We hire out caravans, boat trailers and horse trailers, and at every depot people still heave them into tight bays by hand. We want a battery-driven, radio-controlled tracked trailer mover with a coupling mast, to go out on hire with the trailers. It will be driven by strangers, scraped along kerbs, hosed down and seldom greased. We would take 1,200 a year.

It has to move trailers of up to 2,500 kg with up to 300 kg on the coupling, over paving, grass and fine gravel, and up ramps of 10 per cent. It must be able to turn on the spot under a coupled drawbar. Under load it should make at least 5 m/min, and it should never exceed 10 m/min. One charge should last half an hour of driving with a full trailer on level ground. It may move only while the operator holds a button, and it must hold the trailer on the ramp if the power goes.

Our trailers already carry a bracket. It takes a flat tongue 63 mm wide and 5 mm thick, whose nose lies 133 mm ahead of an 8 mm linch pin. The pin also passes an eye 9 mm thick just under the tongue. The bracket bears on the middle of the tongue and keeps it level. Brackets sit 420 to 500 mm above the ground, and height steps of up to 30 mm will do.

The mover may be 600 mm long and 550 mm wide at most, and it must weigh under 45 kg so that two people can load it. It must meet IP65. Our fitters must be able to change a worn track with hand tools, without opening the sealed electrics.

We take it that you have what any equipment maker has, in house or close by: welding, casting, machining, moulding in plastic and rubber, sheet and press work, printing, forging, extrusion, plating, painting and electronics assembly.

The designer's answer:

**What the tracks can pull**

A 2,500 kg trailer weighs 24.5 kN. On a 10 per cent ramp the slope takes 2.44 kN, and I allow 2 per cent, or 0.49 kN, for tyre drag, so the ramp asks 2.9 kN. The mover presses on the ground with the 2,950 N from the coupling and about 360 N of its own. At a friction of 0.7 that gives 2.3 kN before the tracks slip, so grip sets the limit. Reaching 2.9 kN by ballast would take 2.93 / 0.7 − 3.31 = 0.88 kN more weight, about 90 kg, which the 45 kg limit rules out. I put the shortfall on the steepest ramp to the buyer and design the structure for 2,300 N of pull with 2,950 N down.

The pull acts high up, so the machine wants to rear. I set the mast 94 mm ahead of the middle, with the axles 405 mm apart. Pulling forward with the coupling at 420 mm, it tips about the rear axle at (2,950 × 296.5 + 360 × 202.5) / 420 = 2.26 kN, close to the slip limit. In reverse the figure is only 0.94 kN. A central mast would give 1.6 kN both ways. With the coupling at 500 mm the forward place gives only 1.9 and 0.79 kN. I favour forward pulling with the coupling low; beyond these pulls only the bracket keeps the mast upright.

**Motors inside the wheels**

The tracks are 147 mm wide with their centres 288 mm apart, and they steer by skidding. Turning on the spot under full load takes about 0.7 × 3,310 N × 0.405 m / 4 = 235 N·m, or 0.81 kN per track. With both wheels of a track driven, that is 22 N·m each.

A 56 mm planetary gearmotor with its brake is 113 mm long. Two end to end in the body would make it 234 mm wide where 114 mm is enough otherwise, and the machine would grow from 475 to 595 mm. One motor per track would have to give 62 N·m at the slip limit, and this gearbox peaks at 45. So there are four, each inside its own wheel. At the slip limit each gives 31 N·m. That is above the 25 N·m rating, so it is a short-time load; the rated pull is 4 × 25 / 0.054 = 1.85 kN. The wheel has 34 teeth of 10 mm pitch, so 23 rpm free gives 7.8 m/min and 18 rpm at rated torque gives 6.1 m/min.

The gearbox is screwed into a die-cast aluminium cup that stands still. A turned cap closes the cup and is screwed to a steel bar 6 mm thick, which carries the reaction torque into the track frame. Round the cup turns an extruded 6063 core with four lobes. Five moulded acetal rings slide over the lobes and carry the teeth. They have 0.25 mm gaps between them, so no screw clamps plastic. The drive hub is forged C45: at 45 N·m the key presses on it with 4,500 N / (16 × 2.2 mm) = 128 MPa.

The inner end of the wheel runs on a sealed 40 × 52 × 7 bearing. Its worst load joins 1.2 kN of track tension, 1.15 kN of pull and 1.66 kN of weight, if one wheel bears the whole side. That comes to 2.9 kN, of which about half falls on this bearing, rated 4.9 kN. The shaft's outer end runs in a flanged polymer bush in the outer bar. The hub meets the bush's flange after 0.3 mm, while the outer guide disc is still 1.2 mm from the bar.

**Track frame and body**

Each frame is an extruded aluminium profile 274 mm long. The bars slide in its grooves, and a hexagon spindle turns two cams that spread inner and outer bars alike, up to 2 mm each way, so the wheels stay square. I estimate 8 N·m on the spindle for 1.2 kN on each axle, still to be tested. Five rollers carry the ground run on the tips of the track's teeth. They stand 55 mm apart, five and a half teeth, so when one roller is midway between two tips, its neighbours stand on one. Even if a stone puts a whole side, 1.66 kN, on one roller, its two bearings are rated 4.3 kN each. The track is natural rubber moulded over aramid cords, which lie on the pitch line.

The body is one extrusion 434 mm long. The die gives it the channel for the mast's plate, the hooks that hold the frames and the ports for the cap screws. Each frame drops into its hook over a dowel, and three M8 × 170 screws hold its top. One ASA moulding serves as the cap at both ends; behind it a foam gasket is squeezed from 2 to 1.3 mm. At 1,200 machines a year, dies and moulds suit the profiles, caps, covers, cups and 24,000 wheel rings, while the flat steel is laser-cut.

**The mast**

The mast must turn freely as the mover skids beneath it. A solid S355 post stands in a greased bronze bush in a steel socket. Four knobs reach into a round groove, so it turns but cannot lift out. The groove's root is 39.5 mm across. With the coupling at 500 mm the pull bends it there with 2,300 × 298 mm = 685 N·m, or 113 MPa, about a third of yield. A 30 mm post would reach 258 MPa before any groove is cut.

A 48.3 × 3.6 mm tube slides on the post and carries the tongue, which is of S960 steel. Four holes span 80 mm in steps of 26.7 mm. At the bottom the tube rests on the post's collar; higher up an M10 bolt carries 2,950 N in double shear. The socket is welded to a plate 8 mm thick, which slides under the channel's 3.4 mm lips. Four M4 screws clamp it down, and as it has 0.6 mm of play under the lips, they take the lift first. Their load is to be worked out, and those lips need a load test.

**Power, leads and assembly**

The pack holds 14.8 V × 11 Ah = 163 Wh. One board carries a 40 A fuse and a reversing bridge for each track. The power button lies in the main switch's gate line, so it cuts the drives whatever the controller does. It is only 9 mm across and sits in a recess at the front, so a red latching stop button in the same line stands on the roof behind the mast, 186 mm above the ground and open to both sides. Motor leads leave through the hollow motor caps and pass grommets into the body. The motors stand still inside their wheels, so no cable crosses a moving joint.

The stop button goes into the body before the track units, its nut passed in from the rear. Each track unit is built complete but for its cover, then hooked on and screwed fast. The tray with battery and board slides in from the front, and the plugs are made through the same opening, the battery last. To change a track, the fitter removes the side cover, guide tabs, circlips and bar bolts, turns the spindle back, takes off the outer bars and outer discs, and slides the track off sideways. The body stays shut.

**Against the email**

- Size: met, 538 × 475 mm against 600 × 550.
- Mass: met. The budget is 35.9 kg; my tally of the pieces is nearer 39 kg, still under 45.
- 2,500 kg on the level: met on paving, 0.49 kN against 1.85 kN rated. Tyres drag more on grass and gravel, so those are to be tested. In reverse the 0.6 kN cap allows only 0.6 / 24.5 = 2.4 per cent drag, so on soft ground the mover must turn round under the mast and drive forward.
- 2,500 kg up 10 per cent: missed. The tracks slip at 2.3 kN, which is about 1,950 kg on that ramp, or 2,500 kg on 7 per cent. A lighter coupling load lowers this further. I ask the buyer whether heavier trailers may be winched up.
- Turning on the spot: met on paving for short turns. The mast swings 94 mm off the middle, so the trailer's drag adds up to 46 N·m to the 235. That makes 26 N·m a wheel, just above the rating and under the peak of 45. Gravel is to be tested.
- Speed: met at 14.8 V against 5 to 10 m/min, with 6.1 m/min at rated torque, about 5.7 at the slip limit and 7.8 free. A full charge of 16.8 V raises the free speed to 8.9. On a nearly flat battery it is to be tested: at rated torque it falls under 5 m/min below about (14.7 + 5) / 23 × 14.8 = 12.7 V, so the controller must end heavy pulls there.
- Half an hour on the level: to be tested. The pack allows 326 W, and the tracks need about 60. At rated pull without a pause, 28 A empties it in 24 minutes.
- Moves only while a button is held: to be tested. The motors stop without a radio signal, and the handset, which is not part of this design, is ordered to send only while its button is held. A forward stop is spread over a second, so the trailer runs on by up to 0.148 / 2 = 0.074 m. There is no obstacle sensor. A bystander can cut the drives with the stop button on the roof.
- Holding on the ramp: missed below about 250 kg on the coupling (1.95 / 0.7 − 0.36 = 2.43 kN). The brakes hold 240 N·m against 132. Grip suffices only with the tyres' drag helping, 1.95 kN against 2.3, so this is to be tested, and I would chock the trailer on wet ground. A spring-loaded puller on the drawbar, held off by a radio signal from the mover because no cable can pass the turning mast, must set the trailer's own parking brake when the drive stops on a slope or the power goes; its pull and the hold on unbraked trailers have to be worked out.
- Bracket fit and heights: met, 420 to 500 mm in steps of 26.7 against 30. The tongue is 63 × 5 mm, its nose lies 81 + 52 = 133 mm ahead of the pin, and the 9 mm eye enters a 10 mm gap. The bracket must bear over the mast, because the full load out at the nose would put 2,950 N × 57 mm = 168 N·m on the tongue and leave only 80 for a pull. Strength in a hard pull: to be tested. At full height the mover rears with up to about 760 N·m in reverse and 200 forward, and a tongue of S355 would yield at 355 MPa × 258 mm³ = 92 N·m at the tube's edge. Steep ramps are for forward pulling with the coupling low. The tongue is S960 steel, which bears 960 × 258 = 248 N·m; its weld is to be tested, and the welded tower is baked after plating, because hydrogen can make so strong a steel brittle. The controller caps the two tracks' joint reverse pull at 0.6 kN, which less the mover's own weight leaves 0.6 × 500 − 73 = 227 N·m, and by a tilt sensor takes ramps only with the front uphill. It also spreads every forward stop over a second, since the trailer then pushes the mast the same way: 2,500 kg × 0.148 m/s / 1 s = 0.37 kN. The 227 N·m lies less than a tenth below yield and motor current shows the pull only roughly, so the cap is to be tested. So is a stop with the power cut, by the stop button or a fault: nothing spreads it, and if it takes less than 2,500 × 0.148 / 600 = 0.6 s, the push passes 0.6 kN and may bend the tongue. In that case the load brakes must be changed for ones that slip forwards below this push and grip fully only backwards.
- Ground: to be tested. The body's hooks clear it by 24 mm, but the inner guide discs by only 5.5 mm, so they will touch wherever the tracks sink in. If they drag, they must shrink to the outer discs' 113 mm, which leaves 10 mm.
- IP65: to be tested.
- Kerbs and little grease: to be tested. The covers that take the scrapes are ASA, 2.2 mm thick. The ball bearings are sealed, but the mast's bush has no grease nipple; how long its grease lasts under the hose decides when fitters must lift the post out and renew it.
- Track change: met. The side covers stand 20 mm outside the tracks and meet kerbs first; each comes off with four screws.

**Still open**

The model that follows doesn't have the puller for the trailer's parking brake. The buyer's answer on winching is needed before release too.

design.py (build123d, millimetres) builds the pieces and their assembly, and ends with product, the parts list, where each made piece names the folder of its shop programs. Its other words: bodies: what moves as one, the first standing still; joins: how the copies of a body hold; joints: a tree, each at 0 in the pose drawn; after: joints that move first; holds_by: the pair that keeps a setting, or hand, or load; stops: copies that meet at the end of a range; couples: gears, screws, belts and cables; rolls: how it runs on the floor; cables: drawn only; order: each copy with the way it comes from, and how far; show: about six seconds of the product at work; comes_out: pulls right out; along: threaded on before the wire is fixed; carries: the load of its use; yearly: how many are made in a year; spec: the ratings, loads, sizes and flows of such a product; turn: leaves its place by turning; drives: what moves each axis; tools: tool points with their payload. Part 1 of 3:

FILE: design.py
import functools
import math

from build123d import *

# Tracked trailer mover for 2500 kg. The front is toward -y, the left track at +x.
# Names ending in _X are distances from the middle plane, those in _Z heights above the ground.

UP = (Align.CENTER, Align.CENTER, Align.MIN)
DOWN = (Align.CENTER, Align.CENTER, Align.MAX)
CLEAR = {3: 3.4, 4: 4.5, 5: 5.5, 6: 6.6, 8: 9, 10: 10.5}  # clearance holes
SUNK = {3: 6.7, 4: 9, 5: 11.2}  # countersinks for ISO 10642
WASHER_T = {4: 0.8, 5: 0.5}

# Track
WHEELBASE = 405
TRACK_W, TRACK_X, TRACK_PLAY = 147, 70.5, 0.5
WHEEL_R, BELT_T = 52, 5
TOOTH_PITCH, WHEEL_TEETH = 10, 34
TOOTH_H, TOOTH_ROOT, TOOTH_TIP = 3, 4.4, 2.8
BLOCK_H, BLOCK_BASE, BLOCK_TOP = 9.5, 14, 7.5
BLOCK_MID, BLOCK_GAP, BLOCK_END = 38, 9, 1.5  # middle block, gap beside it, slope of the ends
BLOCK_EDGE = 4  # slope of the blocks at the track's edges
BLOCK_SHIFTS = (-9, 0, 9)
TREAD_ROWS, TREAD_START = 45, 0
CORD_W, CORD_T = 141, 1  # on the pitch line, with rubber all round
NOSE_ROOT, NOSE_TIP, NOSE_BITE = 1.4, 0.6, 0.1  # the mould's winding noses carry the cords and leave a groove in each land
PITCH_R = WHEEL_TEETH * TOOTH_PITCH / (2 * math.pi)
LOOP = 2 * WHEELBASE + WHEEL_TEETH * TOOTH_PITCH
AXLE_Z = WHEEL_R + BELT_T + BLOCK_H
AXLE_Y = WHEELBASE / 2

# Housing
BODY_L, BODY_X, BODY_WALL = 434, 57, 4
FLOOR_Z, ROOF_Z, TOP_Z = 37, 155.5, 173
CHANNEL_Z, LIP_X, SLOT_X, SLOT_H = 161, 40, 50.5, 8.6
GUTTER = 1  # the floor lies below the runners of the socket plate, so that the socket drains
WING_X, WING_TIP_Z, WING_LOW_Z, WING_T = 95, 151, 145, 3.5
WING_ROOT_X, WING_CROWN, WING_UNDER_Z = 48.5, (70, 167), 165
WING_GROOVES, GROOVE_FIRST, GROOVE_STEP, GROOVE_R = 8, 0.36, 0.08, 1.1  # places as shares of the wing's arc
HOOK_Z, HOOK_T, HOOK_GAP, HOOK_X, HOOK_TOP_Z = 24, 5, 4, 64, 35
HOOK_PLAY, HOOK_LEAD = 0.5, 1.2  # on each side of the frame's tongue
CORNER_X, RIB_X = 45, 39  # inner faces of the corner blocks and the bolt rib
ROOF_BLOCK = (39, 144)  # under the socket screws
TROUGH_T, TROUGH_Z = 2, 116  # a lip on the bolt rib keeps the rear leads clear of the tray
RELIEF, RELIEF_ZS = 0.5, (45, 88)  # the inner bars slide clear of the wall
BLIND = {4: (13.2, 14.4), 8: (12, 14)}  # thread and drilled depth; no thread breaks into the dry room
PORT_D, PORTS = 3.4, ((52.5, 156), (51.5, 43))  # screw ports for the caps
MOUNT_Z, MOUNT_YS, MOUNT_RIB = 99, (-70, 0, 70), 16  # frame screws
DOWEL_D, DOWEL_L, DOWEL_SEAT, DOWEL_Y = 6, 16, 11, 35  # ISO 2338; it places the track frame lengthwise
GROMMET_HOLE, GROMMET_SINK, GROMMET_GRIP, GROMMET_D, GROMMET_LIP = 14, 16, 0.4, 18, 2  # its barb lies in a countersink, clear of the sliding bar
LEAD_D, LEAD_GAP = 2.8, 4
GROMMET_X, GROMMET_WALL = BODY_X - RELIEF, BODY_WALL - RELIEF
HALT_Y, HALT_D, HALT_HOLE, HALT_DEEP = 130, 22, 22.3, 20  # stop button, on the channel's floor behind the mast

# End caps: z of a cap is its depth from the gasket
GASKET_T, GASKET_SET, GASKET_W = 2, 1.3, 5
STOP_D, STOP_GAP, GASKET_NECK = 8, 0.2, 3.2  # rings round the screws set the foam's squeeze
CAP_WALL, CAP_DRAFT, CAP_PROUD, CAP_EDGE = 3, 2, 1, 2.5
CAP_R, CAP_CHIN_R, CAP_DEEP, CAP_APEX_Z = 215, 70, 39, 80
CAP_WING_Z = 143
PANEL_LOW, PANEL_TILT = (104, 32.5), 14  # height and depth of the panel's lower edge
LEDGE_Z, RAIL_T, RAIL_TOP_Z = 159, 4, 171
DRAINS, DRAIN_STEP, DRAIN_W, DRAIN_H, DRAIN_Z = 5, 14.5, 11.5, 3, 164.5
AERIAL_R, AERIAL_TIP_Z, AERIAL_EDGE = 11.5, 124, 1.2
CAP_SEAT, CAP_BORE, WELL_WALL, WELL_LEAF = 4, 14.5, 1.8, 18  # screw seats, their wells, and the leaf-shaped hollow round each well
CAP_DAMS = ((55.5, 146, 3, 9), (42.5, 158.5, 7, 3))  # middle, width and height
NOTCH_X, NOTCH_Z, NOTCH_H, NOTCH_R = 50, 119, 26, 5
FLUTE_ZS, FLUTE_W, FLUTE_H, FLUTE_DEEP = (60, 73, 86), 78, 5, 0.8
FILM_W, FILM_H, FILM_T, FILM_RISE = 75, 53, 0.5, 1.5
BUTTON_AT, LAMP_AT = (23, 15), (-22.5, 15)  # on the panel, from the middle of its lower edge
PANEL_HOLE, LAMP_HOLE = 12.2, 3.1
LABEL_W, LABEL_L, LABEL_Y = 72, 44, -190

# Track frame, all behind the side cover
FRAME_L, FRAME_WEB, FRAME_WALL, WEB_GAP = 274, 3.5, 4.5, 15.5  # two webs flank the bar bolts and carry their clamp
FRAME_LOW_Z, FRAME_DECK_Z, FRAME_TOP_Z, KNEE_ZS = 20, 41.5, 112, (44, 52)
FRAME_FACE_X, FRAME_EDGE, FRAME_RIB_H = 221, 9.5, 3.5  # outer face, the wall behind its top, and the ribs that guide the outer bars
SKIRT_IN, SKIRT_OUT, SKIRT_IN_Z = (65, 77), (208, 214), 25
BAR_W, BAR_T, BAR_GAP, BAR_NOSE, BAR_CORNER, BAR_PLAY = 40, 6, 30, 30, 10, 0.25
BAR_X = 222  # inner face of the outer bars
BAR_BOLT_Y, TENSION = 110, 4
SPINDLE_HEX, SPINDLE_HOLE, SPINDLE_END_X, CAM_PLAY = 10, 12, 234, 0.2  # a 10 mm socket fits the spindle's outer end
E_GROOVE, E_CLIP_D, E_CLIP_T = 8, 16, 1  # DIN 6799
SPINDLE_X, E_CLIP_X = BODY_X + CAM_PLAY, BAR_X + BAR_T + CAM_PLAY
NUT_SEAT, NUT_D, NUT_HEAD, NUT_L, NUT_SLOT = 13, 13.08, 18, 12, 13.5  # knurled into the inner bar
GUIDE_D, GUIDE_BORE, GUIDE_HOLE, GUIDE_X, GUIDE_L = 14, 9, 14.5, 61, 156  # sleeves lead the frame screws across and carry their clamp
DROP, DOWEL_SLOT = HOOK_TOP_Z - HOOK_Z - HOOK_T + 0.5, 6.2  # the frame drops so far into its hook
TAP_WAY, M4_THREAD, M4_DRILLED = 10, 12, 13.9
ROLLER_D, ROLLER_BORE, ROLLER_STEP, ROLLERS = 32, 26, 55, 5
ROLLER_BEARING = (15, 28, 7)  # 6902-2RS
ROLLER_SEAT, SLEEVE_JOURNAL = ROLLER_BEARING[1] - 0.02, ROLLER_BEARING[0] - 0.02  # N7 and g6
SLEEVE_D, SLEEVE_SHANK, SLEEVE_BORE, SLEEVE_GAP, HEAD_HOLE = 18, 14.8, 8.4, 1.5, 13.2
SLEEVE_COLLAR, SLEEVE_END, ROLLER_FLOAT = 1.2, 10, 0.3  # the collars lie outside the inner rings and take the roller's side thrust
SLEEVE_SPAN = SKIRT_OUT[0] - SKIRT_IN[1] - SLEEVE_GAP  # the bolt clamps two sleeves end to end to the inner skirt, and its head lies in the outer one
SLEEVE_L, ROLLER_PLAY = SLEEVE_SPAN / 2, SLEEVE_COLLAR + ROLLER_FLOAT
ROLLER_X, ROLLER_L = SKIRT_IN[1] + ROLLER_PLAY, SLEEVE_SPAN - 2 * ROLLER_PLAY
ROLLER_Z = AXLE_Z - WHEEL_R + TOOTH_H + ROLLER_D / 2
ROLLER_YS = [(k - (ROLLERS - 1) / 2) * ROLLER_STEP for k in range(ROLLERS)]

# Guide tabs and side covers
TAB_Y, TAB_W, TAB_T, TAB_LOW_Z, TAB_EAR_Z, TAB_TOP_Z = 122, 22, 2, 101, 121, 139
TAB_FLAT, TAB_EAR, TAB_FLARE, TAB_BEND_R = 14, 6, 45, 2
TAB_SCREW_Z, TAB_SCREW_GAP = 107, 12
COVER_X, COVER_R, COVER_WALL = 222, 52, 2.2
COVER_RIM, COVER_H = 5, 15.5
DOME_R, DOME_MID = 43, (32, 12)
STRIP_R, STRIP_DEEP = 15, 0.8
COVER_SCREW_Y, COVER_SCREW_DZ, COVER_SEAT, COVER_WELL = 93, 41.5, 5, 10.5
PAD_W, PAD_LOW, PAD_H = 31, 34, 8.5

# Wheel and its drive
RINGS, RING_W, RING_GAP, RING_PLAY, RING_WALL, RING_RIB, RING_DRAFT = 5, 27.8, 0.25, 0.25, 2.4, 1.6, 0.5  # the rings float on the core, unclamped
CORE_D, CORE_BORE, CORE_L = 75, 71, RINGS * RING_W + (RINGS + 1) * RING_GAP
CORE_SEAT, CORE_SEAT_L, CORE_PILOT, CORE_PILOT_L = 71.8, 3, 71.75, 2  # bored in each end, for the pilots of the hubs
TIE_R, LOBE_D, LOBE_PORT, LOBE_THREAD = 41, 9.4, 4.2, 18  # four lobes key the rings and take the hubs' screws
TIE_ANGLES = (45, 135, 225, 315)
DISC_D, DISC_T = 122, 4
OUTER_DISC_D, OUTER_DISC_T = 113, 2.5
DISC_SCREW_ANGLES = (0, 90, 180, 270)
DISC_X, OUTER_DISC_X = TRACK_X - TRACK_PLAY - DISC_T, TRACK_X + TRACK_W + TRACK_PLAY
HUB_FLANGE_D, HUB_FLANGE_T, HUB_LIP_D, HUB_BOSS_D, HUB_BOSS_L = 97.4, 3.5, 48.5, 60, 5.5
HUB_X, HUB_L = DISC_X + DISC_T - HUB_BOSS_L, HUB_BOSS_L + HUB_FLANGE_T
CORE_X = HUB_X + HUB_L
WHEEL_BEARING = BEARING_D, BEARING_OD, BEARING_W = 40, 52, 7  # 6808-2RS
BEARING_SEAT, BEARING_JOURNAL = BEARING_OD - 0.04, BEARING_D - 0.02  # P7 in the wheel, g6 on the still axle
CAP_X = BODY_X + BAR_T  # the motor cap bears on the inner bar
SPACER_D, SPACER_BORE, SPACER_T = 45, 40.2, HUB_X - CAP_X
PILOT_D, PILOT_L, LEAD_BORE, CAP_PCD = 16, 3, 12, 30  # an XT30 plug passes the bore
PLUG_D, PLUG_L, PLUG_FLOOR, PLUG_BORE = 61.5, 15.5, 2.5, 48
CUP_X = CORE_X + CORE_PILOT_L + 1.5
CUP_D, CUP_WALL, CUP_END, CUP_DRAFT, CUP_SCREW = 69, 4.2, 5, 0.9, 9.5
GEAR_FACE_X = 194
CUP_L = GEAR_FACE_X + CUP_END - CUP_X
CUP_SEAT_R = 34.1  # heads of the radial screws
GEAR_D, GEAR_L, GEAR_PILOT, GEAR_PILOT_L, GEAR_PCD = 56, 54, 30, 3, 44
BRAKE_D, BRAKE_L, MOTOR_D, MOTOR_L, BRUSH_D, BRUSH_L = 52, 10, 54, 36, 46, 13  # load brake, motor and its brush end
GEARMOTOR_L = GEAR_L + BRAKE_L + MOTOR_L + BRUSH_L
SHAFT_D, SHAFT_L, CARRIER_D, CARRIER_T, CARRIER_AT = 20, 38, 36, 5, 12
KEY_W, KEY_L, KEY_SEAT, KEY_WAY, KEY_X = 6, 22, 3.5, 2.8, 208.7  # DIN 6885
CLIP_X, CLIP_T, CLIP_GROOVE = BAR_X + BAR_T + 0.8, 1.2, 19  # DIN 471
BUSH_OD, BUSH_L, BUSH_FLANGE, BUSH_WALL = 23, 7, 30, 1.5  # ISO 3547
DRIVE_X = CORE_X + CORE_L
END_PLAY = 0.3  # the hub's boss meets the bush's flange before the outer disc nears the bar or the cover
DRIVE_BOSS_D, DRIVE_IN, DRIVE_OUT, DRIVE_WEB = 34, 14, BAR_X - BUSH_WALL - END_PLAY - DRIVE_X, OUTER_DISC_X - DRIVE_X

# Socket and tower
TOWER_Y, TOWER_TURN = -94, -46
PLATE_W, PLATE_L, PLATE_T = 100, 130, 8
PLATE_SCREW_X, PLATE_SCREW_GAP = 45, 55
CLAMP_D, CLAMP_BORE, CLAMP_L, CLAMP_HOLE = 7, 4.3, 5, 7.5  # spacers pass the lips, so that the screws clamp the plate on its runners
SOCKET_Z = CHANNEL_Z + PLATE_T
SOCKET_D, SOCKET_BORE, SOCKET_H, KNOB_Z = 60, 44, 43, 202
BEAD, BEAD_TOE = 4, 0.8  # the weld round the socket's foot is drawn as a turned blend
THRUST_D, THRUST_BORE, THRUST_T, SOCKET_DRAIN = 42, 16, 2, 8
POST_Z = SOCKET_Z + THRUST_T
LINER_D, LINER_GRIP, LINER_L, LINER_HOLE = 48, 0.06, 40.5, 6.5  # the swivel bush, pressed in and greased
JOURNAL_D, GROOVE_D, COVE_R, STEM_R = 43.85, 39.5, 4, 0.8  # the journal allows for the bush closing as it is pressed in; groove and neck are round at the root
NECK_D, COLLAR_Z, COLLAR_H, POST_D, POST_TOP_Z = 40, 219, 12, 40, 414
TUBE_D, TUBE_WALL = 48.3, 3.6
TUBE_Z, COUPLING_Z = COLLAR_Z + COLLAR_H, 420
BOLT_Z, HEIGHT_HOLES, LIFT = 402, 4, 80
HEIGHT_STEP = LIFT / (HEIGHT_HOLES - 1)
PLAY_SCREW_Z, PLAY_ANGLES, PLAY_GAP = 240, (60, 180, 300), 0.9  # a wave washer under each head keeps the screw as set
TONGUE_T, TONGUE_W, TONGUE_BACK, TONGUE_TAPER, TONGUE_NOSE, NOSE_R = 5, 63, 38, 12, 81, 20
TONGUE_HOLE, EAR_R, PIN_AT, PIN_HOLE = 10, 14.5, 52, 8.5
TUBE_L = COUPLING_Z - TONGUE_T - TUBE_Z
LUG_GAP, LUG_END = 10, 18
LUG_Z = COUPLING_Z - 2 * TONGUE_T - LUG_GAP
KNOB_D, KNOB_H, KNOB_HUB_D, KNOB_HUB_H, KNOB_STUD = 25, 10, 14, 4, 14
DOG_D, DOG_L = 5.5, 4  # the studs' plain, rounded ends
PIN_D, PIN_L, PIN_HEAD, PIN_HEAD_H, PIN_RING, PIN_WIRE, RING_OPEN = 8, 42, 12.5, 12, 48, 3.4, 160  # DIN 11023

# Tray, battery and board
TRAY_Z = FLOOR_Z + BODY_WALL
TRAY_W, TRAY_L, TRAY_T, TRAY_EDGE, TRAY_SCREW_Y = 88, 412, 2, 12, 197
DECK_Z = TRAY_Z + TRAY_T
PACK_W, PACK_L, PACK_H, PACK_Y = 82.5, 150, 42, 85
PAD_T, PAD_SET = 8, 5.4
STRAP_W, STRAP_FOOT, STRAP_PLAY, STUD_GAP, STRAP_HOLE = 56, 20, 0.8, 36, 5
STUD_Y = PACK_L / 2 + STRAP_PLAY + TRAY_T + 12.5
BOARD_W, BOARD_L, BOARD_T, BOARD_Y, BOARD_HOLE, BOARD_INSET = 80, 180, 1.6, -115, 3.2, 5
STANDOFF_L, STANDOFF_D, STUD_D, CLINCH_D = 12, 4.2, 4, 5.4
BOARD_Z = TRAY_Z + STANDOFF_L
BOARD_HOLES = [(i * (BOARD_W / 2 - BOARD_INSET - 2), j * (BOARD_L / 2 - BOARD_INSET)) for j in (-1, 1) for i in (-1, 1)]
TRAY_STUDS = [(i * STUD_GAP / 2, PACK_Y + j * STUD_Y) for j in (-1, 1) for i in (-1, 1)]
# Connectors: length, width, height of the socket, height of the plug above it, pitch, poles
CONNECTORS = {"XT60": (15.5, 8, 16, 8, 7.2, 2), "XT30": (10.2, 5.2, 10, 6, 5, 2), "XH4": (12.4, 5.8, 7, 3, 2.5, 4), "XH2": (7.4, 5.8, 7, 3, 2.5, 2)}
PIN_HOLES, FUSE_PEG = {"XT60": 4.5, "XT30": 2.7}, (14, -53, 2.4)
# Their middles and angles on the board; all of them and the fuse stand within 60 of the housing's open front
BATTERY_PLUG, PANEL_PLUG, CHARGE_PLUG, HALT_PLUG = (11, -70, 0), (1, -85, 0), (-22, -85, 0), (21, -85, 0)
MOTOR_PLUGS = [(31, -64, 90), (31, -45, 90), (-31, -45, 90), (-31, -64, 90)]
AERIAL_PAD = (-12, -85)
FOIL_W, FOIL_H, FOIL_T, FOIL_RISE = 40, 6, 0.4, 3.2  # film aerial behind the front panel


def polar(r, angle):
    return r * math.cos(math.radians(angle)), r * math.sin(math.radians(angle))


def slope(angle):
    return math.tan(math.radians(angle))


def turned(outline):
    """A solid of revolution about z from its (radius, z) corners."""
    with BuildPart() as solid:
        with BuildSketch(Plane.XZ):
            Polygon(*outline, align=None)
        revolve(axis=Axis.Z)
    return solid.part


def drafted(sketch, z0, z1, draft):
    """A prism that has the sketch at z0 and narrows toward z1; with a negative draft it widens."""
    return extrude(Plane.XY.offset(z0) * sketch, amount=abs(z1 - z0), dir=(0, 0, 1 if z1 > z0 else -1), taper=draft, mode=Mode.PRIVATE)


def cone(d, z0, z1, draft):
    """A round boss or core of diameter d at z0 that narrows toward z1."""
    return turned([(0, z0), (d / 2, z0), (d / 2 - abs(z1 - z0) * slope(draft), z1), (0, z1)])


def blind_thread(d, drill, thread, drilled):
    """A tapped hole below z = 0 that ends in the drill's point."""
    return turned([(0, 0), (d / 2, 0), (d / 2, -thread), (drill / 2, -thread), (drill / 2, -drilled), (0, -drilled - drill / 2 * slope(20))])


def blind_hole(d, deep):
    """A reamed hole below z = 0 that ends in the drill's point."""
    return turned([(0, 0), (d / 2, 0), (d / 2, -deep), (0, -deep - d / 2 * slope(20))])


# Body

def housing_section():
    lip_z = CHANNEL_Z + SLOT_H
    inner = BODY_X - BODY_WALL
    with BuildSketch() as section:
        with BuildLine():
            Polyline((WING_ROOT_X, TOP_Z), (LIP_X + 0.6, TOP_Z), (LIP_X, TOP_Z - 0.6), (LIP_X, lip_z), (SLOT_X, lip_z), (SLOT_X, CHANNEL_Z),
                     (LIP_X + GUTTER, CHANNEL_Z), (LIP_X, CHANNEL_Z - GUTTER), (0, CHANNEL_Z - GUTTER), (0, ROOF_Z),
                     (ROOF_BLOCK[0] - 5, ROOF_Z), ROOF_BLOCK, (inner - 4, ROOF_BLOCK[1]), (inner, ROOF_BLOCK[1] - 4),
                     (inner, MOUNT_Z + MOUNT_RIB / 2), (RIB_X + TROUGH_T, MOUNT_Z + MOUNT_RIB / 2), (RIB_X + TROUGH_T, TROUGH_Z), (RIB_X, TROUGH_Z),
                     (RIB_X, MOUNT_Z - MOUNT_RIB / 2), (inner, MOUNT_Z - MOUNT_RIB / 2 - 4),
                     (inner, TRAY_Z + 11), (CORNER_X, TRAY_Z + 6), (CORNER_X, TRAY_Z), (0, TRAY_Z), (0, FLOOR_Z),
                     (BODY_X - HOOK_T, FLOOR_Z), (BODY_X - HOOK_T, HOOK_Z), (HOOK_X, HOOK_Z), (HOOK_X, HOOK_TOP_Z), (BODY_X + HOOK_GAP + HOOK_LEAD, HOOK_TOP_Z),
                     (BODY_X + HOOK_GAP, HOOK_TOP_Z - HOOK_LEAD), (BODY_X + HOOK_GAP, HOOK_Z + HOOK_T), (BODY_X, HOOK_Z + HOOK_T),
                     (BODY_X, RELIEF_ZS[0]), (GROMMET_X, RELIEF_ZS[0] + RELIEF), (GROMMET_X, RELIEF_ZS[1] - RELIEF), (BODY_X, RELIEF_ZS[1]),
                     (BODY_X, WING_UNDER_Z - 3), (BODY_X + 4, WING_UNDER_Z))
            ThreePointArc((BODY_X + 4, WING_UNDER_Z), (WING_CROWN[0] + 7, WING_CROWN[1] - 7.8), (WING_X - WING_T, WING_TIP_Z - 2))
            Polyline((WING_X - WING_T, WING_TIP_Z - 2), (WING_X - WING_T, WING_LOW_Z), (WING_X - 1, WING_LOW_Z), (WING_X, WING_LOW_Z + 1), (WING_X, WING_TIP_Z))
            wing = ThreePointArc((WING_ROOT_X, TOP_Z), WING_CROWN, (WING_X, WING_TIP_Z))
        make_face()
        with Locations(*[wing @ (GROOVE_FIRST + k * GROOVE_STEP) + wing.normal().cross(wing % (GROOVE_FIRST + k * GROOVE_STEP)) * -0.3 for k in range(WING_GROOVES)]):
            Circle(GROOVE_R, mode=Mode.SUBTRACT)  # grip ribs
        for x, z in PORTS:  # screw ports, open to the outside
            with Locations((x, z)):
                Circle(PORT_D / 2, mode=Mode.SUBTRACT)
                Polygon((0, 0), (BODY_X - x + 0.5, -2.8), (BODY_X - x + 0.5, 2.8), align=None, mode=Mode.SUBTRACT)
        mirror(about=Plane.YZ)
    return section.sketch


PLATE_SCREWS = [(i * PLATE_SCREW_X, j * PLATE_SCREW_GAP / 2) for j in (-1, 1) for i in (-1, 1)]


def make_housing():
    section = housing_section()
    with BuildPart() as housing:
        extrude(Plane.XZ * section, amount=BODY_L / 2, both=True)
        for side in (1, -1):
            with Locations(Plane((side * BODY_X, 0, 0), x_dir=(0, side, 0), z_dir=(side, 0, 0))):
                with Locations(*[(y, MOUNT_Z) for y in MOUNT_YS]):
                    add(blind_thread(8, 6.8, *BLIND[8]), mode=Mode.SUBTRACT)  # M8 for the track frame
                with Locations((DOWEL_Y, MOUNT_Z)):
                    add(blind_hole(DOWEL_D, DOWEL_SEAT + 1), mode=Mode.SUBTRACT)
                with Locations((-AXLE_Y, AXLE_Z, -RELIEF), (AXLE_Y, AXLE_Z, -RELIEF)):
                    CounterSinkHole(GROMMET_HOLE / 2, GROMMET_SINK / 2, BODY_WALL, 90)  # motor leads
        with Locations(*[(x, TOWER_Y + y, 0) for x, y in PLATE_SCREWS]):
            with Locations((0, 0, CHANNEL_Z)):
                Cylinder(CLAMP_HOLE / 2, TOP_Z - CHANNEL_Z, align=UP, mode=Mode.SUBTRACT)
                add(blind_thread(4, 3.3, *BLIND[4]), mode=Mode.SUBTRACT)  # M4
        with Locations((0, -TRAY_SCREW_Y, FLOOR_Z), (0, TRAY_SCREW_Y, FLOOR_Z)):
            Cylinder(CLEAR[4] / 2, BODY_WALL, align=UP, mode=Mode.SUBTRACT)  # tray screws
        with Locations((0, HALT_Y, ROOF_Z)):
            Cylinder(HALT_HOLE / 2, CHANNEL_Z - GUTTER - ROOF_Z, align=UP, mode=Mode.SUBTRACT)  # stop button
    return housing.part


PANEL = Plane((0, *PANEL_LOW), x_dir=(1, 0, 0), z_dir=(0, *reversed(polar(1, PANEL_TILT))))
AERIAL_DEPTH = PANEL_LOW[1] - (AERIAL_TIP_Z - PANEL_LOW[0]) * slope(PANEL_TILT) - AERIAL_R
CAP_SCREWS = [(i * x, z) for x, z in PORTS for i in (-1, 1)]


def cap_outline(inset):
    """The cap where it meets the gasket, or its room."""
    top, tip = TOP_Z + CAP_PROUD - inset, WING_X + CAP_PROUD - inset
    with BuildSketch() as outline:
        with BuildLine():
            Polyline((LIP_X, top), (0, top), (0, FLOOR_Z + inset), (BODY_X - inset, FLOOR_Z + inset), (BODY_X - inset, CAP_WING_Z + inset),
                     (tip, CAP_WING_Z + inset), (tip, WING_TIP_Z + CAP_PROUD - inset / 2))
            ThreePointArc((tip, WING_TIP_Z + CAP_PROUD - inset / 2), (WING_CROWN[0] - inset * 0.4, WING_CROWN[1] + CAP_PROUD - inset * 0.9), (LIP_X, top))
        make_face()
        mirror(about=Plane.YZ)
    return outline.sketch


def cap_face(inset):
    """The body behind the cap's face: a ball above the apex, and a tighter chin below it."""
    axis = CAP_DEEP - CAP_R
    upright = Axis((0, 0, axis), (0, 1, 0))
    with BuildPart() as face:
        with BuildSketch(Plane.YZ, mode=Mode.PRIVATE) as profile:
            with BuildLine():
                brow = CenterArc((CAP_APEX_Z, axis), CAP_R - inset, 90, -40)
                chin = CenterArc((CAP_APEX_Z, CAP_DEEP - CAP_CHIN_R), CAP_CHIN_R - inset, 90, 75)
                Polyline(brow @ 1, ((brow @ 1).X, axis), ((chin @ 1).X, axis), chin @ 1)
            make_face()
        revolve(profile.sketch.rotate(upright, -40), upright, 80)
    return face.part


def panel_recess(grow):
    """The panel's recess with the ledge over it; grown by the wall for the room behind."""
    front, above, half = CAP_DEEP + 10, TOP_Z + 5, LIP_X + min(grow, WELL_WALL) - 0.5
    low_z, low_d = PANEL_LOW[0] - grow * 0.7, PANEL_LOW[1] - grow * 0.86
    rail = RAIL_T - 2 * grow
    with BuildPart() as recess:
        with BuildSketch(Plane.YZ):
            Polygon((low_z, low_d), (above, low_d - (above - low_z) * slope(PANEL_TILT)), (above, front), (low_z - front + low_d, front), align=None)
        extrude(amount=BODY_X, both=True)
        with Locations(Location((0, LEDGE_Z, AERIAL_DEPTH), (90, 0, 0))):
            Cylinder(AERIAL_R - grow, 2 * (LEDGE_Z - PANEL_LOW[0]), rotation=(0, 0, -90), mode=Mode.SUBTRACT)  # aerial boss
        with BuildSketch(Plane.YZ):  # ledge and drain rail
            Polygon((LEDGE_Z - grow, rail), (RAIL_TOP_Z - 1.5, rail), (RAIL_TOP_Z, rail - 1.5), (RAIL_TOP_Z + 0.3, -4), (above, -4), (above, front), (LEDGE_Z - grow - 1.5, front), align=None)
        extrude(amount=BODY_X, both=True)
        with BuildSketch(Plane.XZ):
            Polygon((-half, -5), (half, -5), (half + 1, front), (-half - 1, front), align=None)
        extrude(amount=2 * TOP_Z, both=True, mode=Mode.INTERSECT)
    return recess.part


def boss_block():
    """The aerial boss stands proud of the cap's face; the recess cuts it from this block."""
    with BuildPart() as block:
        with Locations((0, LEDGE_Z, AERIAL_DEPTH)):
            Box(3 * AERIAL_R, 2 * AERIAL_R, 2 * AERIAL_R, align=(Align.CENTER, Align.MAX, Align.MIN))
    return block.part


def cap_notches(grow):
    """Screw wells, corner notches and side notches of a cap."""
    floor, front = (-1 if grow else CAP_SEAT), CAP_DEEP + 5
    (well_x, well_z), (low_x, low_z) = PORTS
    out, half = BODY_X + 8, NOTCH_H / 2 + grow
    with BuildSketch() as side:
        Polygon((NOTCH_X - grow, NOTCH_Z - half + 6), (BODY_X - grow / 2, NOTCH_Z - half), (out, NOTCH_Z - half), (out, NOTCH_Z + half), (BODY_X - grow / 2, NOTCH_Z + half), (NOTCH_X - grow, NOTCH_Z + half - 6), align=None)
        fillet(side.vertices().group_by(Axis.X)[0], NOTCH_R + grow)
    with BuildSketch() as corner:
        with Locations((low_x - 4.8 - grow, low_z + 4.8 + grow)):
            RectangleRounded(30, 30, 4.8 + grow, align=(Align.MIN, Align.MAX))
    with BuildPart() as notches:
        add(drafted(side.sketch, front, floor, 0.7))
        add(drafted(corner.sketch, floor, front, -1))
        with Locations((well_x, well_z)):
            add(cone(CAP_BORE + 2 * min(grow, WELL_WALL) - 0.6, floor, front, -1))
        mirror(about=Plane.YZ)
    return notches.part


@functools.cache
def cap_outside():
    with BuildPart() as cap:
        add(drafted(cap_outline(0), 0, CAP_DEEP + 2, CAP_DRAFT))
        add(cap_face(0), mode=Mode.INTERSECT)
        front = [face for face in cap.faces() if face.geom_type in (GeomType.SPHERE, GeomType.TORUS)]
        fillet([edge for edge in front[0].edges() + front[1].edges() if edge.bounding_box().size.X < BODY_X or abs(edge.center().Y - CAP_APEX_Z) > 1], CAP_EDGE)
        add(boss_block())
        add(panel_recess(0), mode=Mode.SUBTRACT)
        fillet(cap.edges().filter_by(GeomType.ELLIPSE).sort_by_distance((0, LEDGE_Z, AERIAL_DEPTH + AERIAL_R))[0], AERIAL_EDGE)  # rim of the aerial boss
        add(cap_notches(0), mode=Mode.SUBTRACT)
        with BuildPart(mode=Mode.SUBTRACT):  # three flutes under the panel, and the hollows round the wells
            with BuildSketch(Plane.XY.offset(CAP_SEAT + 1)):
                with Locations(PORTS[0]):
                    Circle(WELL_LEAF / 2)
                    with PolarLocations(0, 2, 90):
                        Rectangle(WELL_LEAF / 2, WELL_LEAF / 2, align=(Align.MIN, Align.MIN))
                mirror(about=Plane.YZ)
                with Locations(*[(0, z) for z in FLUTE_ZS]):
                    RectangleRounded(FLUTE_W, FLUTE_H, 1)
            extrude(amount=CAP_DEEP)
            add(cap_face(FLUTE_DEEP), mode=Mode.SUBTRACT)
    return cap.part


@functools.cache
def cap_room():
    with BuildPart() as room:
        add(drafted(cap_outline(CAP_WALL), 0, CAP_DEEP, CAP_DRAFT))
        add(cap_face(CAP_WALL), mode=Mode.INTERSECT)
        add(boss_block())
        add(panel_recess(CAP_WALL), mode=Mode.SUBTRACT)
        add(cap_notches(CAP_WALL - 0.5), mode=Mode.SUBTRACT)
        with BuildSketch(Plane.XY.offset(CAP_DEEP)):  # dams shut the wings' pockets off, and bear on the gasket
            for x, z, wide, high in CAP_DAMS:
                with Locations((-x, z), (x, z)):
                    Rectangle(wide, high)
        extrude(amount=CAP_DEEP, dir=(0, 0, -1), taper=0.5, mode=Mode.SUBTRACT)
    return room.part


def cap_openings():
    """Drain slots and screw holes."""
    with BuildPart() as openings:
        with BuildSketch():
            with Locations((0, DRAIN_Z)), GridLocations(DRAIN_STEP, 1, DRAINS, 1):
                RectangleRounded(DRAIN_W, DRAIN_H, 0.8)
        extrude(amount=RAIL_T, taper=-CAP_DRAFT)
        with Locations(*CAP_SCREWS):
            add(cone(CLEAR[4], -GASKET_SET, CAP_SEAT, -1))
    return openings.part


def cap_stops():
    return [Pos(x, z) * cone(STOP_D, 0, -GASKET_SET, CAP_DRAFT) for x, z in CAP_SCREWS]


def make_end_cap():
    outside, room, openings = cap_outside(), cap_room(), cap_openings()
    with BuildPart() as cap:
        add(outside)
        add(room, mode=Mode.SUBTRACT)
        add(cap_stops())
        add(openings, mode=Mode.SUBTRACT)
        for at, d in ((BUTTON_AT, PANEL_HOLE), (LAMP_AT, LAMP_HOLE)):
            with Locations(PANEL), Locations(at):
                Cylinder(d / 2, 2 * CAP_WALL + 2, mode=Mode.SUBTRACT)
    return cap.part


def gasket_outline(inset, r):
    """The body's end face less an inset, with its corners notched to a radius r about the screws."""
    middle, notch = (FLOOR_Z + CHANNEL_Z) / 2, 30
    with BuildSketch() as outline:
        with Locations((0, middle)):
            Rectangle(2 * (BODY_X - inset), CHANNEL_Z - FLOOR_Z - 2 * inset)
        with Locations(*[(x + math.copysign(notch / 2 - r, x), z + math.copysign(notch / 2 - r, z - middle)) for x, z in CAP_SCREWS]):
            RectangleRounded(notch, notch, r, mode=Mode.SUBTRACT)
    return outline.sketch


def make_cap_gasket():  # it runs inside the screws
    r = STOP_D / 2 + STOP_GAP
    outside, inside = gasket_outline(0, r), gasket_outline(GASKET_W, r + GASKET_NECK)
    with BuildPart() as gasket:
        extrude(outside, amount=GASKET_T)
        extrude(inside, amount=GASKET_T, mode=Mode.SUBTRACT)
    return gasket.part


def panel_film(holes):
    boss_l = AERIAL_R / math.sin(math.radians(PANEL_TILT))
    tip = (AERIAL_TIP_Z - PANEL_LOW[0]) / math.cos(math.radians(PANEL_TILT))
    with BuildPart() as film:
        with BuildSketch():
            with Locations((0, FILM_RISE + FILM_H / 2)):
                RectangleRounded(FILM_W, FILM_H, 1)
            with Locations((0, tip + boss_l)):
                Ellipse(AERIAL_R + 0.4, boss_l + 0.6, mode=Mode.SUBTRACT)
            for at, d in holes:
                with Locations(at):
                    Circle(d / 2, mode=Mode.SUBTRACT)
        extrude(amount=FILM_T)
    return film.part


def make_front_film():
    return panel_film([(BUTTON_AT, PANEL_HOLE), (LAMP_AT, LAMP_HOLE + 0.2)])


def make_rear_film():  # it seals the cap's spare lamp hole
    return panel_film([(BUTTON_AT, PANEL_HOLE)])


def make_rating_label():
    with BuildPart() as label:
        with BuildSketch():
            RectangleRounded(LABEL_W, LABEL_L, 2)
        extrude(amount=FILM_T)
    return label.part


# Track unit

def on_loop(s):
    """The place at length s along the track's pitch line: x across the track, z away from the wheels, z = 0 at the wheels' rim."""
    arc = math.pi * PITCH_R
    half, s = divmod(s % LOOP, arc + WHEELBASE)
    turn, run = min(s, arc) / PITCH_R, max(s - arc, 0)
    return Rot(180 * half, 0, 0) * Pos(0, run - AXLE_Y, 0) * Rot(math.degrees(turn), 0, 0) * Pos(0, 0, WHEEL_R)


def tread_block(x0, x1):
    ends = [BLOCK_EDGE if abs(x) == TRACK_W / 2 else BLOCK_END for x in (x0, x1)]
    with BuildPart() as block:
        with BuildSketch(Plane.YZ.offset(x0)):
            Polygon((-BLOCK_BASE / 2, BELT_T - 1), (BLOCK_BASE / 2, BELT_T - 1), (BLOCK_TOP / 2, BELT_T + BLOCK_H), (-BLOCK_TOP / 2, BELT_T + BLOCK_H), align=None)
        extrude(amount=x1 - x0)
        with BuildSketch(Plane.XZ):
            Polygon((x0, BELT_T - 1), (x1, BELT_T - 1), (x1 - ends[1], BELT_T + BLOCK_H), (x0 + ends[0], BELT_T + BLOCK_H), align=None)
        extrude(amount=BLOCK_BASE, both=True, mode=Mode.INTERSECT)
    return block.part


@functools.cache
def track_tread():
    """The track filled solid: belt and tread blocks."""
    edge, half = TRACK_W / 2, BLOCK_MID / 2
    rows = [[tread_block(*span) for span in ((-edge, shift - half - BLOCK_GAP), (shift - half, shift + half), (shift + half + BLOCK_GAP, edge))] for shift in BLOCK_SHIFTS]
    blocks = [on_loop(TREAD_START + k * LOOP / TREAD_ROWS) * block for k in range(TREAD_ROWS) for block in rows[k % len(rows)]]
    with BuildPart() as tread:
        with BuildSketch(Plane.YZ):
            SlotCenterToCenter(WHEELBASE, 2 * (WHEEL_R + BELT_T))
        extrude(amount=edge, both=True)
        add(blocks)
    return tread.part


@functools.cache
def track_room():
    """The inside of the loop, between the drive teeth, and the winding noses."""
    nose = PITCH_R - CORD_T / 2 + NOSE_BITE - WHEEL_R

    def row(first, corners):
        return [Face(Wire.make_polygon([Plane.YZ.to_local_coords((on_loop(first + s) * Pos(0, y, z)).position) for y, z in corners])) for s in range(0, LOOP, TOOTH_PITCH)]

    teeth = row(0, ((-TOOTH_ROOT / 2, 0.2), (-TOOTH_TIP / 2, -TOOTH_H), (TOOTH_TIP / 2, -TOOTH_H), (TOOTH_ROOT / 2, 0.2)))
    noses = row(TOOTH_PITCH / 2, ((-NOSE_TIP / 2, nose), (-NOSE_ROOT / 2, -0.2), (NOSE_ROOT / 2, -0.2), (NOSE_TIP / 2, nose)))
    with BuildPart() as room:
        with BuildSketch(Plane.YZ):
            SlotCenterToCenter(WHEELBASE, 2 * WHEEL_R)
            add(teeth, mode=Mode.SUBTRACT)
            add(noses)
        extrude(amount=TRACK_W / 2, both=True)
    return room.part


def make_track_cords():  # the rubber passes between the turns of the cord; they are drawn as one band
    with BuildPart() as band:
        with BuildSketch(Plane.YZ.offset(-CORD_W / 2)):
            SlotCenterToCenter(WHEELBASE, 2 * PITCH_R + CORD_T)
            SlotCenterToCenter(WHEELBASE, 2 * PITCH_R - CORD_T, mode=Mode.SUBTRACT)
        extrude(amount=CORD_W)
    return band.part


def make_track():
    tread, room, cords = track_tread(), track_room(), make_track_cords()
    with BuildPart() as track:
        add(tread)
        add(room, mode=Mode.SUBTRACT)
        add(cords, mode=Mode.SUBTRACT)
    return track.part


def frame_section(stock=0):
    """The profile; it is extruded with stock on the seats of the outer bars, the tabs and the cover."""
    low, high = AXLE_Z - BAR_W / 2 - BAR_PLAY, AXLE_Z + BAR_W / 2 + BAR_PLAY
    rib, inner, wall, edge = BAR_X + FRAME_RIB_H, CAP_X + FRAME_WALL, BAR_X - FRAME_WALL, FRAME_FACE_X - FRAME_EDGE
    seat, face, skirt = BAR_X + stock, FRAME_FACE_X + stock, SKIRT_OUT[1] + stock
    under, over = AXLE_Z - WEB_GAP / 2 - FRAME_WEB, AXLE_Z + WEB_GAP / 2 + FRAME_WEB
    back, front, tip = BODY_X + HOOK_PLAY, BODY_X + HOOK_GAP - HOOK_PLAY, HOOK_Z + HOOK_T + HOOK_PLAY  # the tongue for the housing's hook
    with BuildSketch() as section:
        Polygon((back, HOOK_TOP_Z), (back, tip), (front - HOOK_LEAD, tip), (front, tip + HOOK_LEAD), (front, HOOK_TOP_Z + 1),
                (SKIRT_IN[0], HOOK_TOP_Z + 1), (SKIRT_IN[0], SKIRT_IN_Z), (SKIRT_IN[1], SKIRT_IN_Z), (SKIRT_IN[1], FRAME_DECK_Z), (inner, KNEE_ZS[1]), (inner, under),
                (wall, under), (wall, KNEE_ZS[1]), (SKIRT_OUT[0], KNEE_ZS[0]), (SKIRT_OUT[0], FRAME_LOW_Z), (skirt, FRAME_LOW_Z), (skirt, FRAME_DECK_Z),
                (rib, FRAME_DECK_Z), (rib, low), (seat, low), (seat, high), (rib, high), (rib, high + FRAME_WEB),
                (face, high + FRAME_WEB), (face, FRAME_TOP_Z), (BODY_X, FRAME_TOP_Z),
                (BODY_X, high), (CAP_X, high), (CAP_X, low), (BODY_X, low), (BODY_X, HOOK_TOP_Z + 1), align=None)
        with BuildSketch(mode=Mode.SUBTRACT) as voids:
            with Locations(((inner + wall) / 2, AXLE_Z)):
                Rectangle(wall - inner, WEB_GAP)
            top = FRAME_TOP_Z - FRAME_WEB
            Polygon((CAP_X, high + FRAME_WALL), (inner, high + 2), (inner, over), (wall, over), (wall, high), (edge, high + FRAME_WEB), (edge, top), (CAP_X, top), align=None)
            fillet(voids.vertices(), 1.5)
    return section.sketch


MOUNTS = [(y, MOUNT_Z) for y in MOUNT_YS]
BAR_BOLTS = [(j * BAR_BOLT_Y, AXLE_Z) for j in (-1, 1)]
TAB_SCREWS = [(j * TAB_Y + k * TAB_SCREW_GAP / 2, TAB_SCREW_Z) for j in (-1, 1) for k in (-1, 1)]
COVER_SCREWS = [(j * COVER_SCREW_Y, AXLE_Z + k * COVER_SCREW_DZ) for k in (1, -1) for j in (-1, 1)]


def make_track_frame():
    section = frame_section()
    with BuildPart() as frame:
        extrude(Plane.XZ * section, amount=FRAME_L / 2, both=True)
        for x, wide in ((CAP_X, NUT_SLOT), (BAR_X - FRAME_WALL, CLEAR[8])):
            with BuildSketch(Plane.YZ.offset(x)):
                with Locations(*BAR_BOLTS):
                    SlotCenterToCenter(TENSION, wide)  # the cams spread the bars to tension the track
                with Locations((0, AXLE_Z)):
                    Circle(SPINDLE_HOLE / 2)
            extrude(amount=FRAME_WALL, mode=Mode.SUBTRACT)
        with BuildSketch(Plane.YZ.offset(BODY_X)), Locations((DOWEL_Y, MOUNT_Z - DROP / 2)):
            SlotCenterToCenter(DROP, DOWEL_SLOT, rotation=90)
        extrude(amount=CAP_X - BODY_X + 1, mode=Mode.SUBTRACT)
        with Locations(Plane.YZ.offset(FRAME_FACE_X)):
            with Locations(*MOUNTS):
                CounterBoreHole(CLEAR[8] / 2, GUIDE_HOLE / 2, FRAME_FACE_X - GUIDE_X, FRAME_FACE_X - BODY_X)
            with Locations(*TAB_SCREWS, *COVER_SCREWS[:2]):
                add(blind_thread(4, 3.3, M4_THREAD, M4_DRILLED), mode=Mode.SUBTRACT)  # M4
        with Locations(Plane.YZ.offset(SKIRT_OUT[1])), Locations(*COVER_SCREWS[2:]):
            Cylinder(2, SKIRT_OUT[1] - SKIRT_OUT[0], align=DOWN, mode=Mode.SUBTRACT)  # M4
        with Locations(*[Location((SKIRT_IN[0], y, ROLLER_Z), (0, 90, 0)) for y in ROLLER_YS]):
            Cylinder(4, SKIRT_IN[1] - SKIRT_IN[0], align=UP, mode=Mode.SUBTRACT)  # M8
            Cylinder(TAP_WAY / 2, SKIRT_IN[0] - BODY_X, align=DOWN, mode=Mode.SUBTRACT)  # the tap passes the tongue
        with Locations(*[Location((SKIRT_OUT[0], y, ROLLER_Z), (0, 90, 0)) for y in ROLLER_YS]):
            Cylinder(HEAD_HOLE / 2, SKIRT_OUT[1] - SKIRT_OUT[0], align=UP, mode=Mode.SUBTRACT)
    return frame.part


def bar_outline():
    """An axle bar, with the wheel's axis at the origin and the frame toward -x."""
    with BuildSketch() as bar:
        with Locations((BAR_NOSE, 0)):
            Rectangle(BAR_NOSE + AXLE_Y - BAR_GAP / 2, BAR_W, align=(Align.MAX, Align.CENTER))
        chamfer(bar.vertices().group_by(Axis.X)[-1], BAR_CORNER)
        fillet(bar.vertices().group_by(Axis.X)[0], 2)
    return bar.sketch


def make_outer_bar():
    outline = bar_outline()
    with BuildPart() as bar:
        extrude(outline, amount=BAR_T)
        with Locations((0, 0, BAR_T)):
            Hole(BUSH_OD / 2)
            with Locations((BAR_BOLT_Y - AXLE_Y, 0)):
                Hole(CLEAR[8] / 2)
        chamfer(bar.edges().filter_by(GeomType.CIRCLE).filter_by(lambda e: e.radius > 10).sort_by(Axis.Z)[0], 0.5)
    return bar.part


def make_inner_bar():  # z points to the housing
    outline = bar_outline()
    with BuildPart() as bar:
        extrude(outline, amount=BAR_T)
        with Locations((0, 0, BAR_T)):
            Hole(PILOT_D / 2)
            with PolarLocations(CAP_PCD / 2, 4, 45):
                CounterSinkHole(CLEAR[5] / 2, SUNK[5] / 2, counter_sink_angle=90)
            with Locations((BAR_BOLT_Y - AXLE_Y, 0)):
                CounterSinkHole(NUT_SEAT / 2, NUT_HEAD / 2, counter_sink_angle=90)
    return bar.part


def make_bar_nut():  # z = 0 is flush with the inner bar
    r, head = NUT_D / 2, NUT_HEAD / 2
    return turned([(4, 0), (head, 0), (r, r - head), (r, 0.5 - NUT_L), (r - 0.5, -NUT_L), (4, -NUT_L)])  # M8


def tube(d, bore, length):
    with BuildPart() as piece:
        Cylinder(d / 2, length, align=UP)
        Cylinder(bore / 2, length, align=UP, mode=Mode.SUBTRACT)
    return piece.part


def make_frame_sleeve():
    return tube(GUIDE_D, GUIDE_BORE, GUIDE_L)


def make_tension_cam():
    """Two half rounds off centre spread the bars' tails, 8 degrees steep at most, so they lock themselves; x runs along the track."""
    with BuildPart() as cam:
        with BuildSketch():
            with PolarLocations(TENSION / 2, 2, 90):
                Circle(BAR_GAP / 2, arc_size=180, align=None)
            RegularPolygon((SPINDLE_HEX + CAM_PLAY) / 2, 6, major_radius=False, mode=Mode.SUBTRACT)
        extrude(amount=BAR_T)
    return cam.part

def make_tension_spindle():  # it turns the inner and the outer cam alike, so the wheels stay square
    length, corner, point = SPINDLE_END_X - SPINDLE_X, SPINDLE_HEX * 0.6, SPINDLE_HEX / 2 - 0.3
    with BuildPart() as spindle:
        with BuildSketch():
            RegularPolygon(SPINDLE_HEX / 2, 6, major_radius=False)
        extrude(amount=length)
        add(turned([(0, 0), (point, 0), (corner, corner - point), (corner, length - corner + point), (point, length), (0, length)]), mode=Mode.INTERSECT)
        with Locations((0, 0, E_CLIP_X - SPINDLE_X)):
            add(tube(E_CLIP_D, E_GROOVE, E_CLIP_T + 0.1), mode=Mode.SUBTRACT)
    return spindle.part


def make_roller():
    r, seat, deep = ROLLER_D / 2, ROLLER_SEAT / 2, ROLLER_BEARING[2]
    end = [(r, 0), (seat + 0.5, 0), (seat, 0.5), (seat, deep), (ROLLER_BORE / 2, deep)]
    return turned([*end, *[(x, ROLLER_L - z) for x, z in reversed(end)]])


def roller_sleeve_outline():
    """The turned outside, from the small end to the collar."""
    stem, journal = SLEEVE_SHANK / 2, SLEEVE_JOURNAL / 2
    return [(stem - 0.5, SLEEVE_L), (stem, SLEEVE_L - 0.5), (stem, SLEEVE_END + 0.5), (journal, SLEEVE_END), (journal, SLEEVE_COLLAR), (SLEEVE_D / 2, SLEEVE_COLLAR)]


def make_roller_sleeve():  # one goes in from each end of the roller; z = 0 is the collar's back
    return turned([(SLEEVE_BORE / 2, 0), (SLEEVE_BORE / 2, SLEEVE_L), *roller_sleeve_outline(), (SLEEVE_D / 2, 0)])


def make_guide_tab():
    """x along the track, y up from the ground, z outward."""
    with BuildPart() as tab:
        with BuildSketch():
            Polygon((0, TAB_LOW_Z), (TAB_W / 2, TAB_LOW_Z), (TAB_W / 2, TAB_EAR_Z - 6), (TAB_FLAT / 2 - 1, TAB_EAR_Z - 2), (TAB_FLAT / 2 - 1, TAB_EAR_Z), (TAB_FLAT / 2, TAB_EAR_Z), (TAB_FLAT / 2, TAB_TOP_Z), (0, TAB_TOP_Z), align=None)
            with Locations((TAB_SCREW_GAP / 2, TAB_SCREW_Z)):
                Circle(CLEAR[4] / 2, mode=Mode.SUBTRACT)
        extrude(amount=TAB_T)
        edge = tab.faces().filter_by(Axis.X).sort_by(Axis.Y)[-1]
        revolve(edge, Axis((TAB_FLAT / 2, 0, TAB_T + TAB_BEND_R), (0, -1, 0)), TAB_FLARE)  # the ear flares away from the track
        extrude(tab.faces().filter_by(GeomType.PLANE).sort_by(Axis((0, 0, 0), (1, 0, 5)))[-1], amount=TAB_EAR)
        mirror(about=Plane.YZ)
    return tab.part


def cover_dome(wall):
    """The cover's outside, or with a wall its room: x along the track, y up, z outward."""
    rim, top = COVER_RIM - wall, COVER_H - wall
    crest = (STRIP_R + 1, top - (STRIP_DEEP if wall else 0) / 2)
    foot = (DOME_R - wall * 0.45, rim)
    with BuildSketch(Plane.YZ) as half:
        with BuildLine():
            Polyline(crest, (STRIP_R, top - STRIP_DEEP), (0, top - STRIP_DEEP), (0, 0), (COVER_R - wall, 0), (COVER_R - wall - 0.3, rim), foot)
            ThreePointArc(foot, (DOME_MID[0] - wall * 0.45, DOME_MID[1] - wall * 0.9), crest)
        make_face()
        fillet(half.vertices().sort_by(Axis.X)[-2], 0.8 if wall else 2.5)
    with BuildPart() as dome:
        extrude(half.sketch, amount=AXLE_Y, dir=(1, 0, 0))
        revolve(Pos(AXLE_Y, 0, 0) * half.sketch, Axis((AXLE_Y, 0, 0), (0, 0, -1)), 90)
        mirror(about=Plane.XZ)
        mirror(about=Plane.YZ)
    return dome.part


def cover_pads(wall):
    """The raised pads over the tabs' screws."""
    with BuildSketch() as pads:
        with Locations((-TAB_Y, PAD_LOW + wall), (TAB_Y, PAD_LOW + wall)):
            Rectangle(PAD_W - 2 * wall, COVER_R - 0.1 - PAD_LOW - 2 * wall, align=(Align.CENTER, Align.MIN))
    return drafted(pads.sketch, 0, PAD_H - wall, 2.5)


COVER_BOSSES = [(y, z - AXLE_Z, (FRAME_FACE_X if z > AXLE_Z else SKIRT_OUT[1]) - COVER_X) for y, z in COVER_SCREWS]


@functools.cache
def cover_outside():
    with BuildPart() as cover:
        add([cover_dome(0), cover_pads(0)])
        with Locations(*[(x, y) for x, y, _ in COVER_BOSSES]):
            add(cone(COVER_WELL, COVER_SEAT, COVER_H, -3), mode=Mode.SUBTRACT)
    return cover.part


@functools.cache
def cover_room():
    with BuildPart() as room:
        add([cover_dome(COVER_WALL), cover_pads(COVER_WALL)])
        with Locations(*[(x, y) for x, y, _ in COVER_BOSSES]):
            add(cone(COVER_WELL + 2 * COVER_WALL - 0.6, COVER_SEAT - COVER_WALL, COVER_H, -3), mode=Mode.SUBTRACT)
        with BuildSketch():
            with Locations((-TAB_Y, COVER_R - 2), (TAB_Y, COVER_R - 2)):
                Rectangle(TAB_W + 2, 8)
        extrude(amount=TAB_T, taper=5)  # the tab passes the rim
    return room.part


def cover_feet():  # they stand on the frame
    return [Pos(x, y) * cone(COVER_WELL - 1, COVER_SEAT - COVER_WALL, foot, 2) for x, y, foot in COVER_BOSSES]


def cover_screw_holes():
    return [Pos(x, y) * cone(CLEAR[4], foot, COVER_SEAT, -1) for x, y, foot in COVER_BOSSES]


def make_side_cover():
    outside, room = cover_outside(), cover_room()
    with BuildPart() as cover:
        add(outside)
        add(room, mode=Mode.SUBTRACT)
        add(cover_feet())
        add(cover_screw_holes(), mode=Mode.SUBTRACT)
    return cover.part


# Wheel and drive: z runs outward along the wheel's axis

def ring_teeth():
    step, root = 360 / WHEEL_TEETH, WHEEL_R - TOOTH_H - 0.3
    mouth, floor = math.degrees((TOOTH_ROOT + 0.5) / 2 / WHEEL_R), math.degrees((TOOTH_TIP + 0.4) / 2 / root)
    with BuildSketch() as teeth:
        Polygon(*[polar(r, k * step + a) for k in range(WHEEL_TEETH) for r, a in ((WHEEL_R, -mouth), (root, -floor), (root, floor), (WHEEL_R, mouth))], align=None)
    return teeth.sketch


@functools.cache
def ring_outside():
    return drafted(ring_teeth(), 0, RING_W, RING_DRAFT)


@functools.cache
def ring_room():
    play = RING_PLAY + RING_W * slope(RING_DRAFT)
    with BuildSketch() as notch:
        SlotCenterToCenter(2 * TIE_R + RING_RIB, LOBE_D + 2 * play)  # the lobes bear on its flanks
    with BuildSketch() as pockets:
        Circle(WHEEL_R - TOOTH_H - 0.3 - RING_WALL)
        Circle(CORE_D / 2 + play + RING_WALL, mode=Mode.SUBTRACT)
        with PolarLocations(0, 2, TIE_ANGLES[0], 180):
            SlotCenterToCenter(2 * TIE_R + RING_RIB, LOBE_D + 2 * (play + RING_RIB), mode=Mode.SUBTRACT)
        with PolarLocations(TIE_R, 4):
            Rectangle(2 * LOBE_D, RING_RIB, mode=Mode.SUBTRACT)
        fillet(pockets.vertices(), 1)
    pocket = pockets.faces().sort_by(Axis((0, 0, 0), (2, 1, 0)))[-1]
    with BuildPart() as room:
        with PolarLocations(0, 4):
            add(drafted(pocket, 0, RING_W - RING_WALL, RING_DRAFT))
        mirror(about=Plane.XZ)
        add(cone(CORE_D + 2 * play, 0, RING_W, RING_DRAFT))
        with PolarLocations(0, 2, TIE_ANGLES[0], 180):
            add(drafted(notch.sketch, 0, RING_W, RING_DRAFT))
    return room.part


def make_wheel_ring():
    outside, room = ring_outside(), ring_room()
    with BuildPart() as ring:
        add(outside)
        add(room, mode=Mode.SUBTRACT)
    return ring.part


def core_section():
    with BuildSketch() as section:
        Circle(CORE_D / 2)
        with PolarLocations(0, 2, TIE_ANGLES[0], 180):
            SlotCenterToCenter(2 * TIE_R, LOBE_D)
        fillet([corner for corner in section.vertices() if math.hypot(corner.X, corner.Y) < CORE_D / 2 + 0.1], 0.5)
        Circle(CORE_BORE / 2, mode=Mode.SUBTRACT)
        with PolarLocations(TIE_R, 4, TIE_ANGLES[0]):
            Circle(LOBE_PORT / 2, mode=Mode.SUBTRACT)
    return section.sketch


def make_wheel_core():  # it spans from hub to hub
    section, seat = core_section(), CORE_SEAT / 2
    with BuildPart() as core:
        extrude(section, amount=CORE_L)
        with Locations(Pos(0, 0, 0), Location((0, 0, CORE_L), (180, 0, 0))):
            add(turned([(0, 0), (seat + 0.5, 0), (seat, 0.5), (seat, CORE_SEAT_L), (0, CORE_SEAT_L)]), mode=Mode.SUBTRACT)
            with PolarLocations(TIE_R, 4, TIE_ANGLES[0]):
                Cylinder(2.5, LOBE_THREAD, align=UP, mode=Mode.SUBTRACT)  # M5
    return core.part


def make_guide_disc():  # z points to the housing
    with BuildPart() as disc:
        add(tube(DISC_D, HUB_BOSS_D + 0.2, DISC_T))
        with Locations((0, 0, DISC_T)), PolarLocations(TIE_R, 4, TIE_ANGLES[0]):
            CounterSinkHole(CLEAR[5] / 2, SUNK[5] / 2, counter_sink_angle=90)
    return disc.part


def make_outer_disc():
    with BuildPart() as disc:
        add(tube(OUTER_DISC_D, DRIVE_BOSS_D + 0.4, OUTER_DISC_T))
        with Locations((0, 0, OUTER_DISC_T)), PolarLocations(TIE_R, 4, DISC_SCREW_ANGLES[0]):
            CounterSinkHole(CLEAR[3] / 2, SUNK[3] / 2, counter_sink_angle=90)
    return disc.part


def make_bearing_spacer():  # it touches the inner ring only
    return tube(SPACER_D, SPACER_BORE, SPACER_T)


def make_bearing_hub():
    flange, boss, seat, pilot, end = HUB_FLANGE_D / 2, HUB_BOSS_D / 2, BEARING_SEAT / 2, CORE_PILOT / 2, HUB_L + CORE_PILOT_L
    with BuildPart() as hub:
        add(turned([(seat + 0.5, 0), (boss, 0), (boss, HUB_BOSS_L), (flange, HUB_BOSS_L), (flange, HUB_L), (pilot, HUB_L), (pilot, end),
                    (HUB_LIP_D / 2, end), (HUB_LIP_D / 2, BEARING_W), (seat, BEARING_W), (seat, 0.5)]))  # the lip passes side thrust to the bearing
        with PolarLocations(TIE_R, 4, TIE_ANGLES[0]):
            Hole(CLEAR[5] / 2)
    return hub.part


def drive_hub_outline():
    """The turned outside, inner end first; z = 0 is the face that bears on the core."""
    boss, pilot, rim = DRIVE_BOSS_D / 2, CORE_PILOT / 2, HUB_FLANGE_D / 2
    inner = [(boss, -DRIVE_IN), (boss, -CORE_PILOT_L - 2), (boss + 2, -CORE_PILOT_L), (pilot - 0.5, -CORE_PILOT_L), (pilot, 0.5 - CORE_PILOT_L), (pilot, 0), (rim, 0)]
    return inner, [(rim, DRIVE_WEB), (boss, DRIVE_WEB), (boss, DRIVE_OUT - 0.5), (boss - 0.5, DRIVE_OUT)]
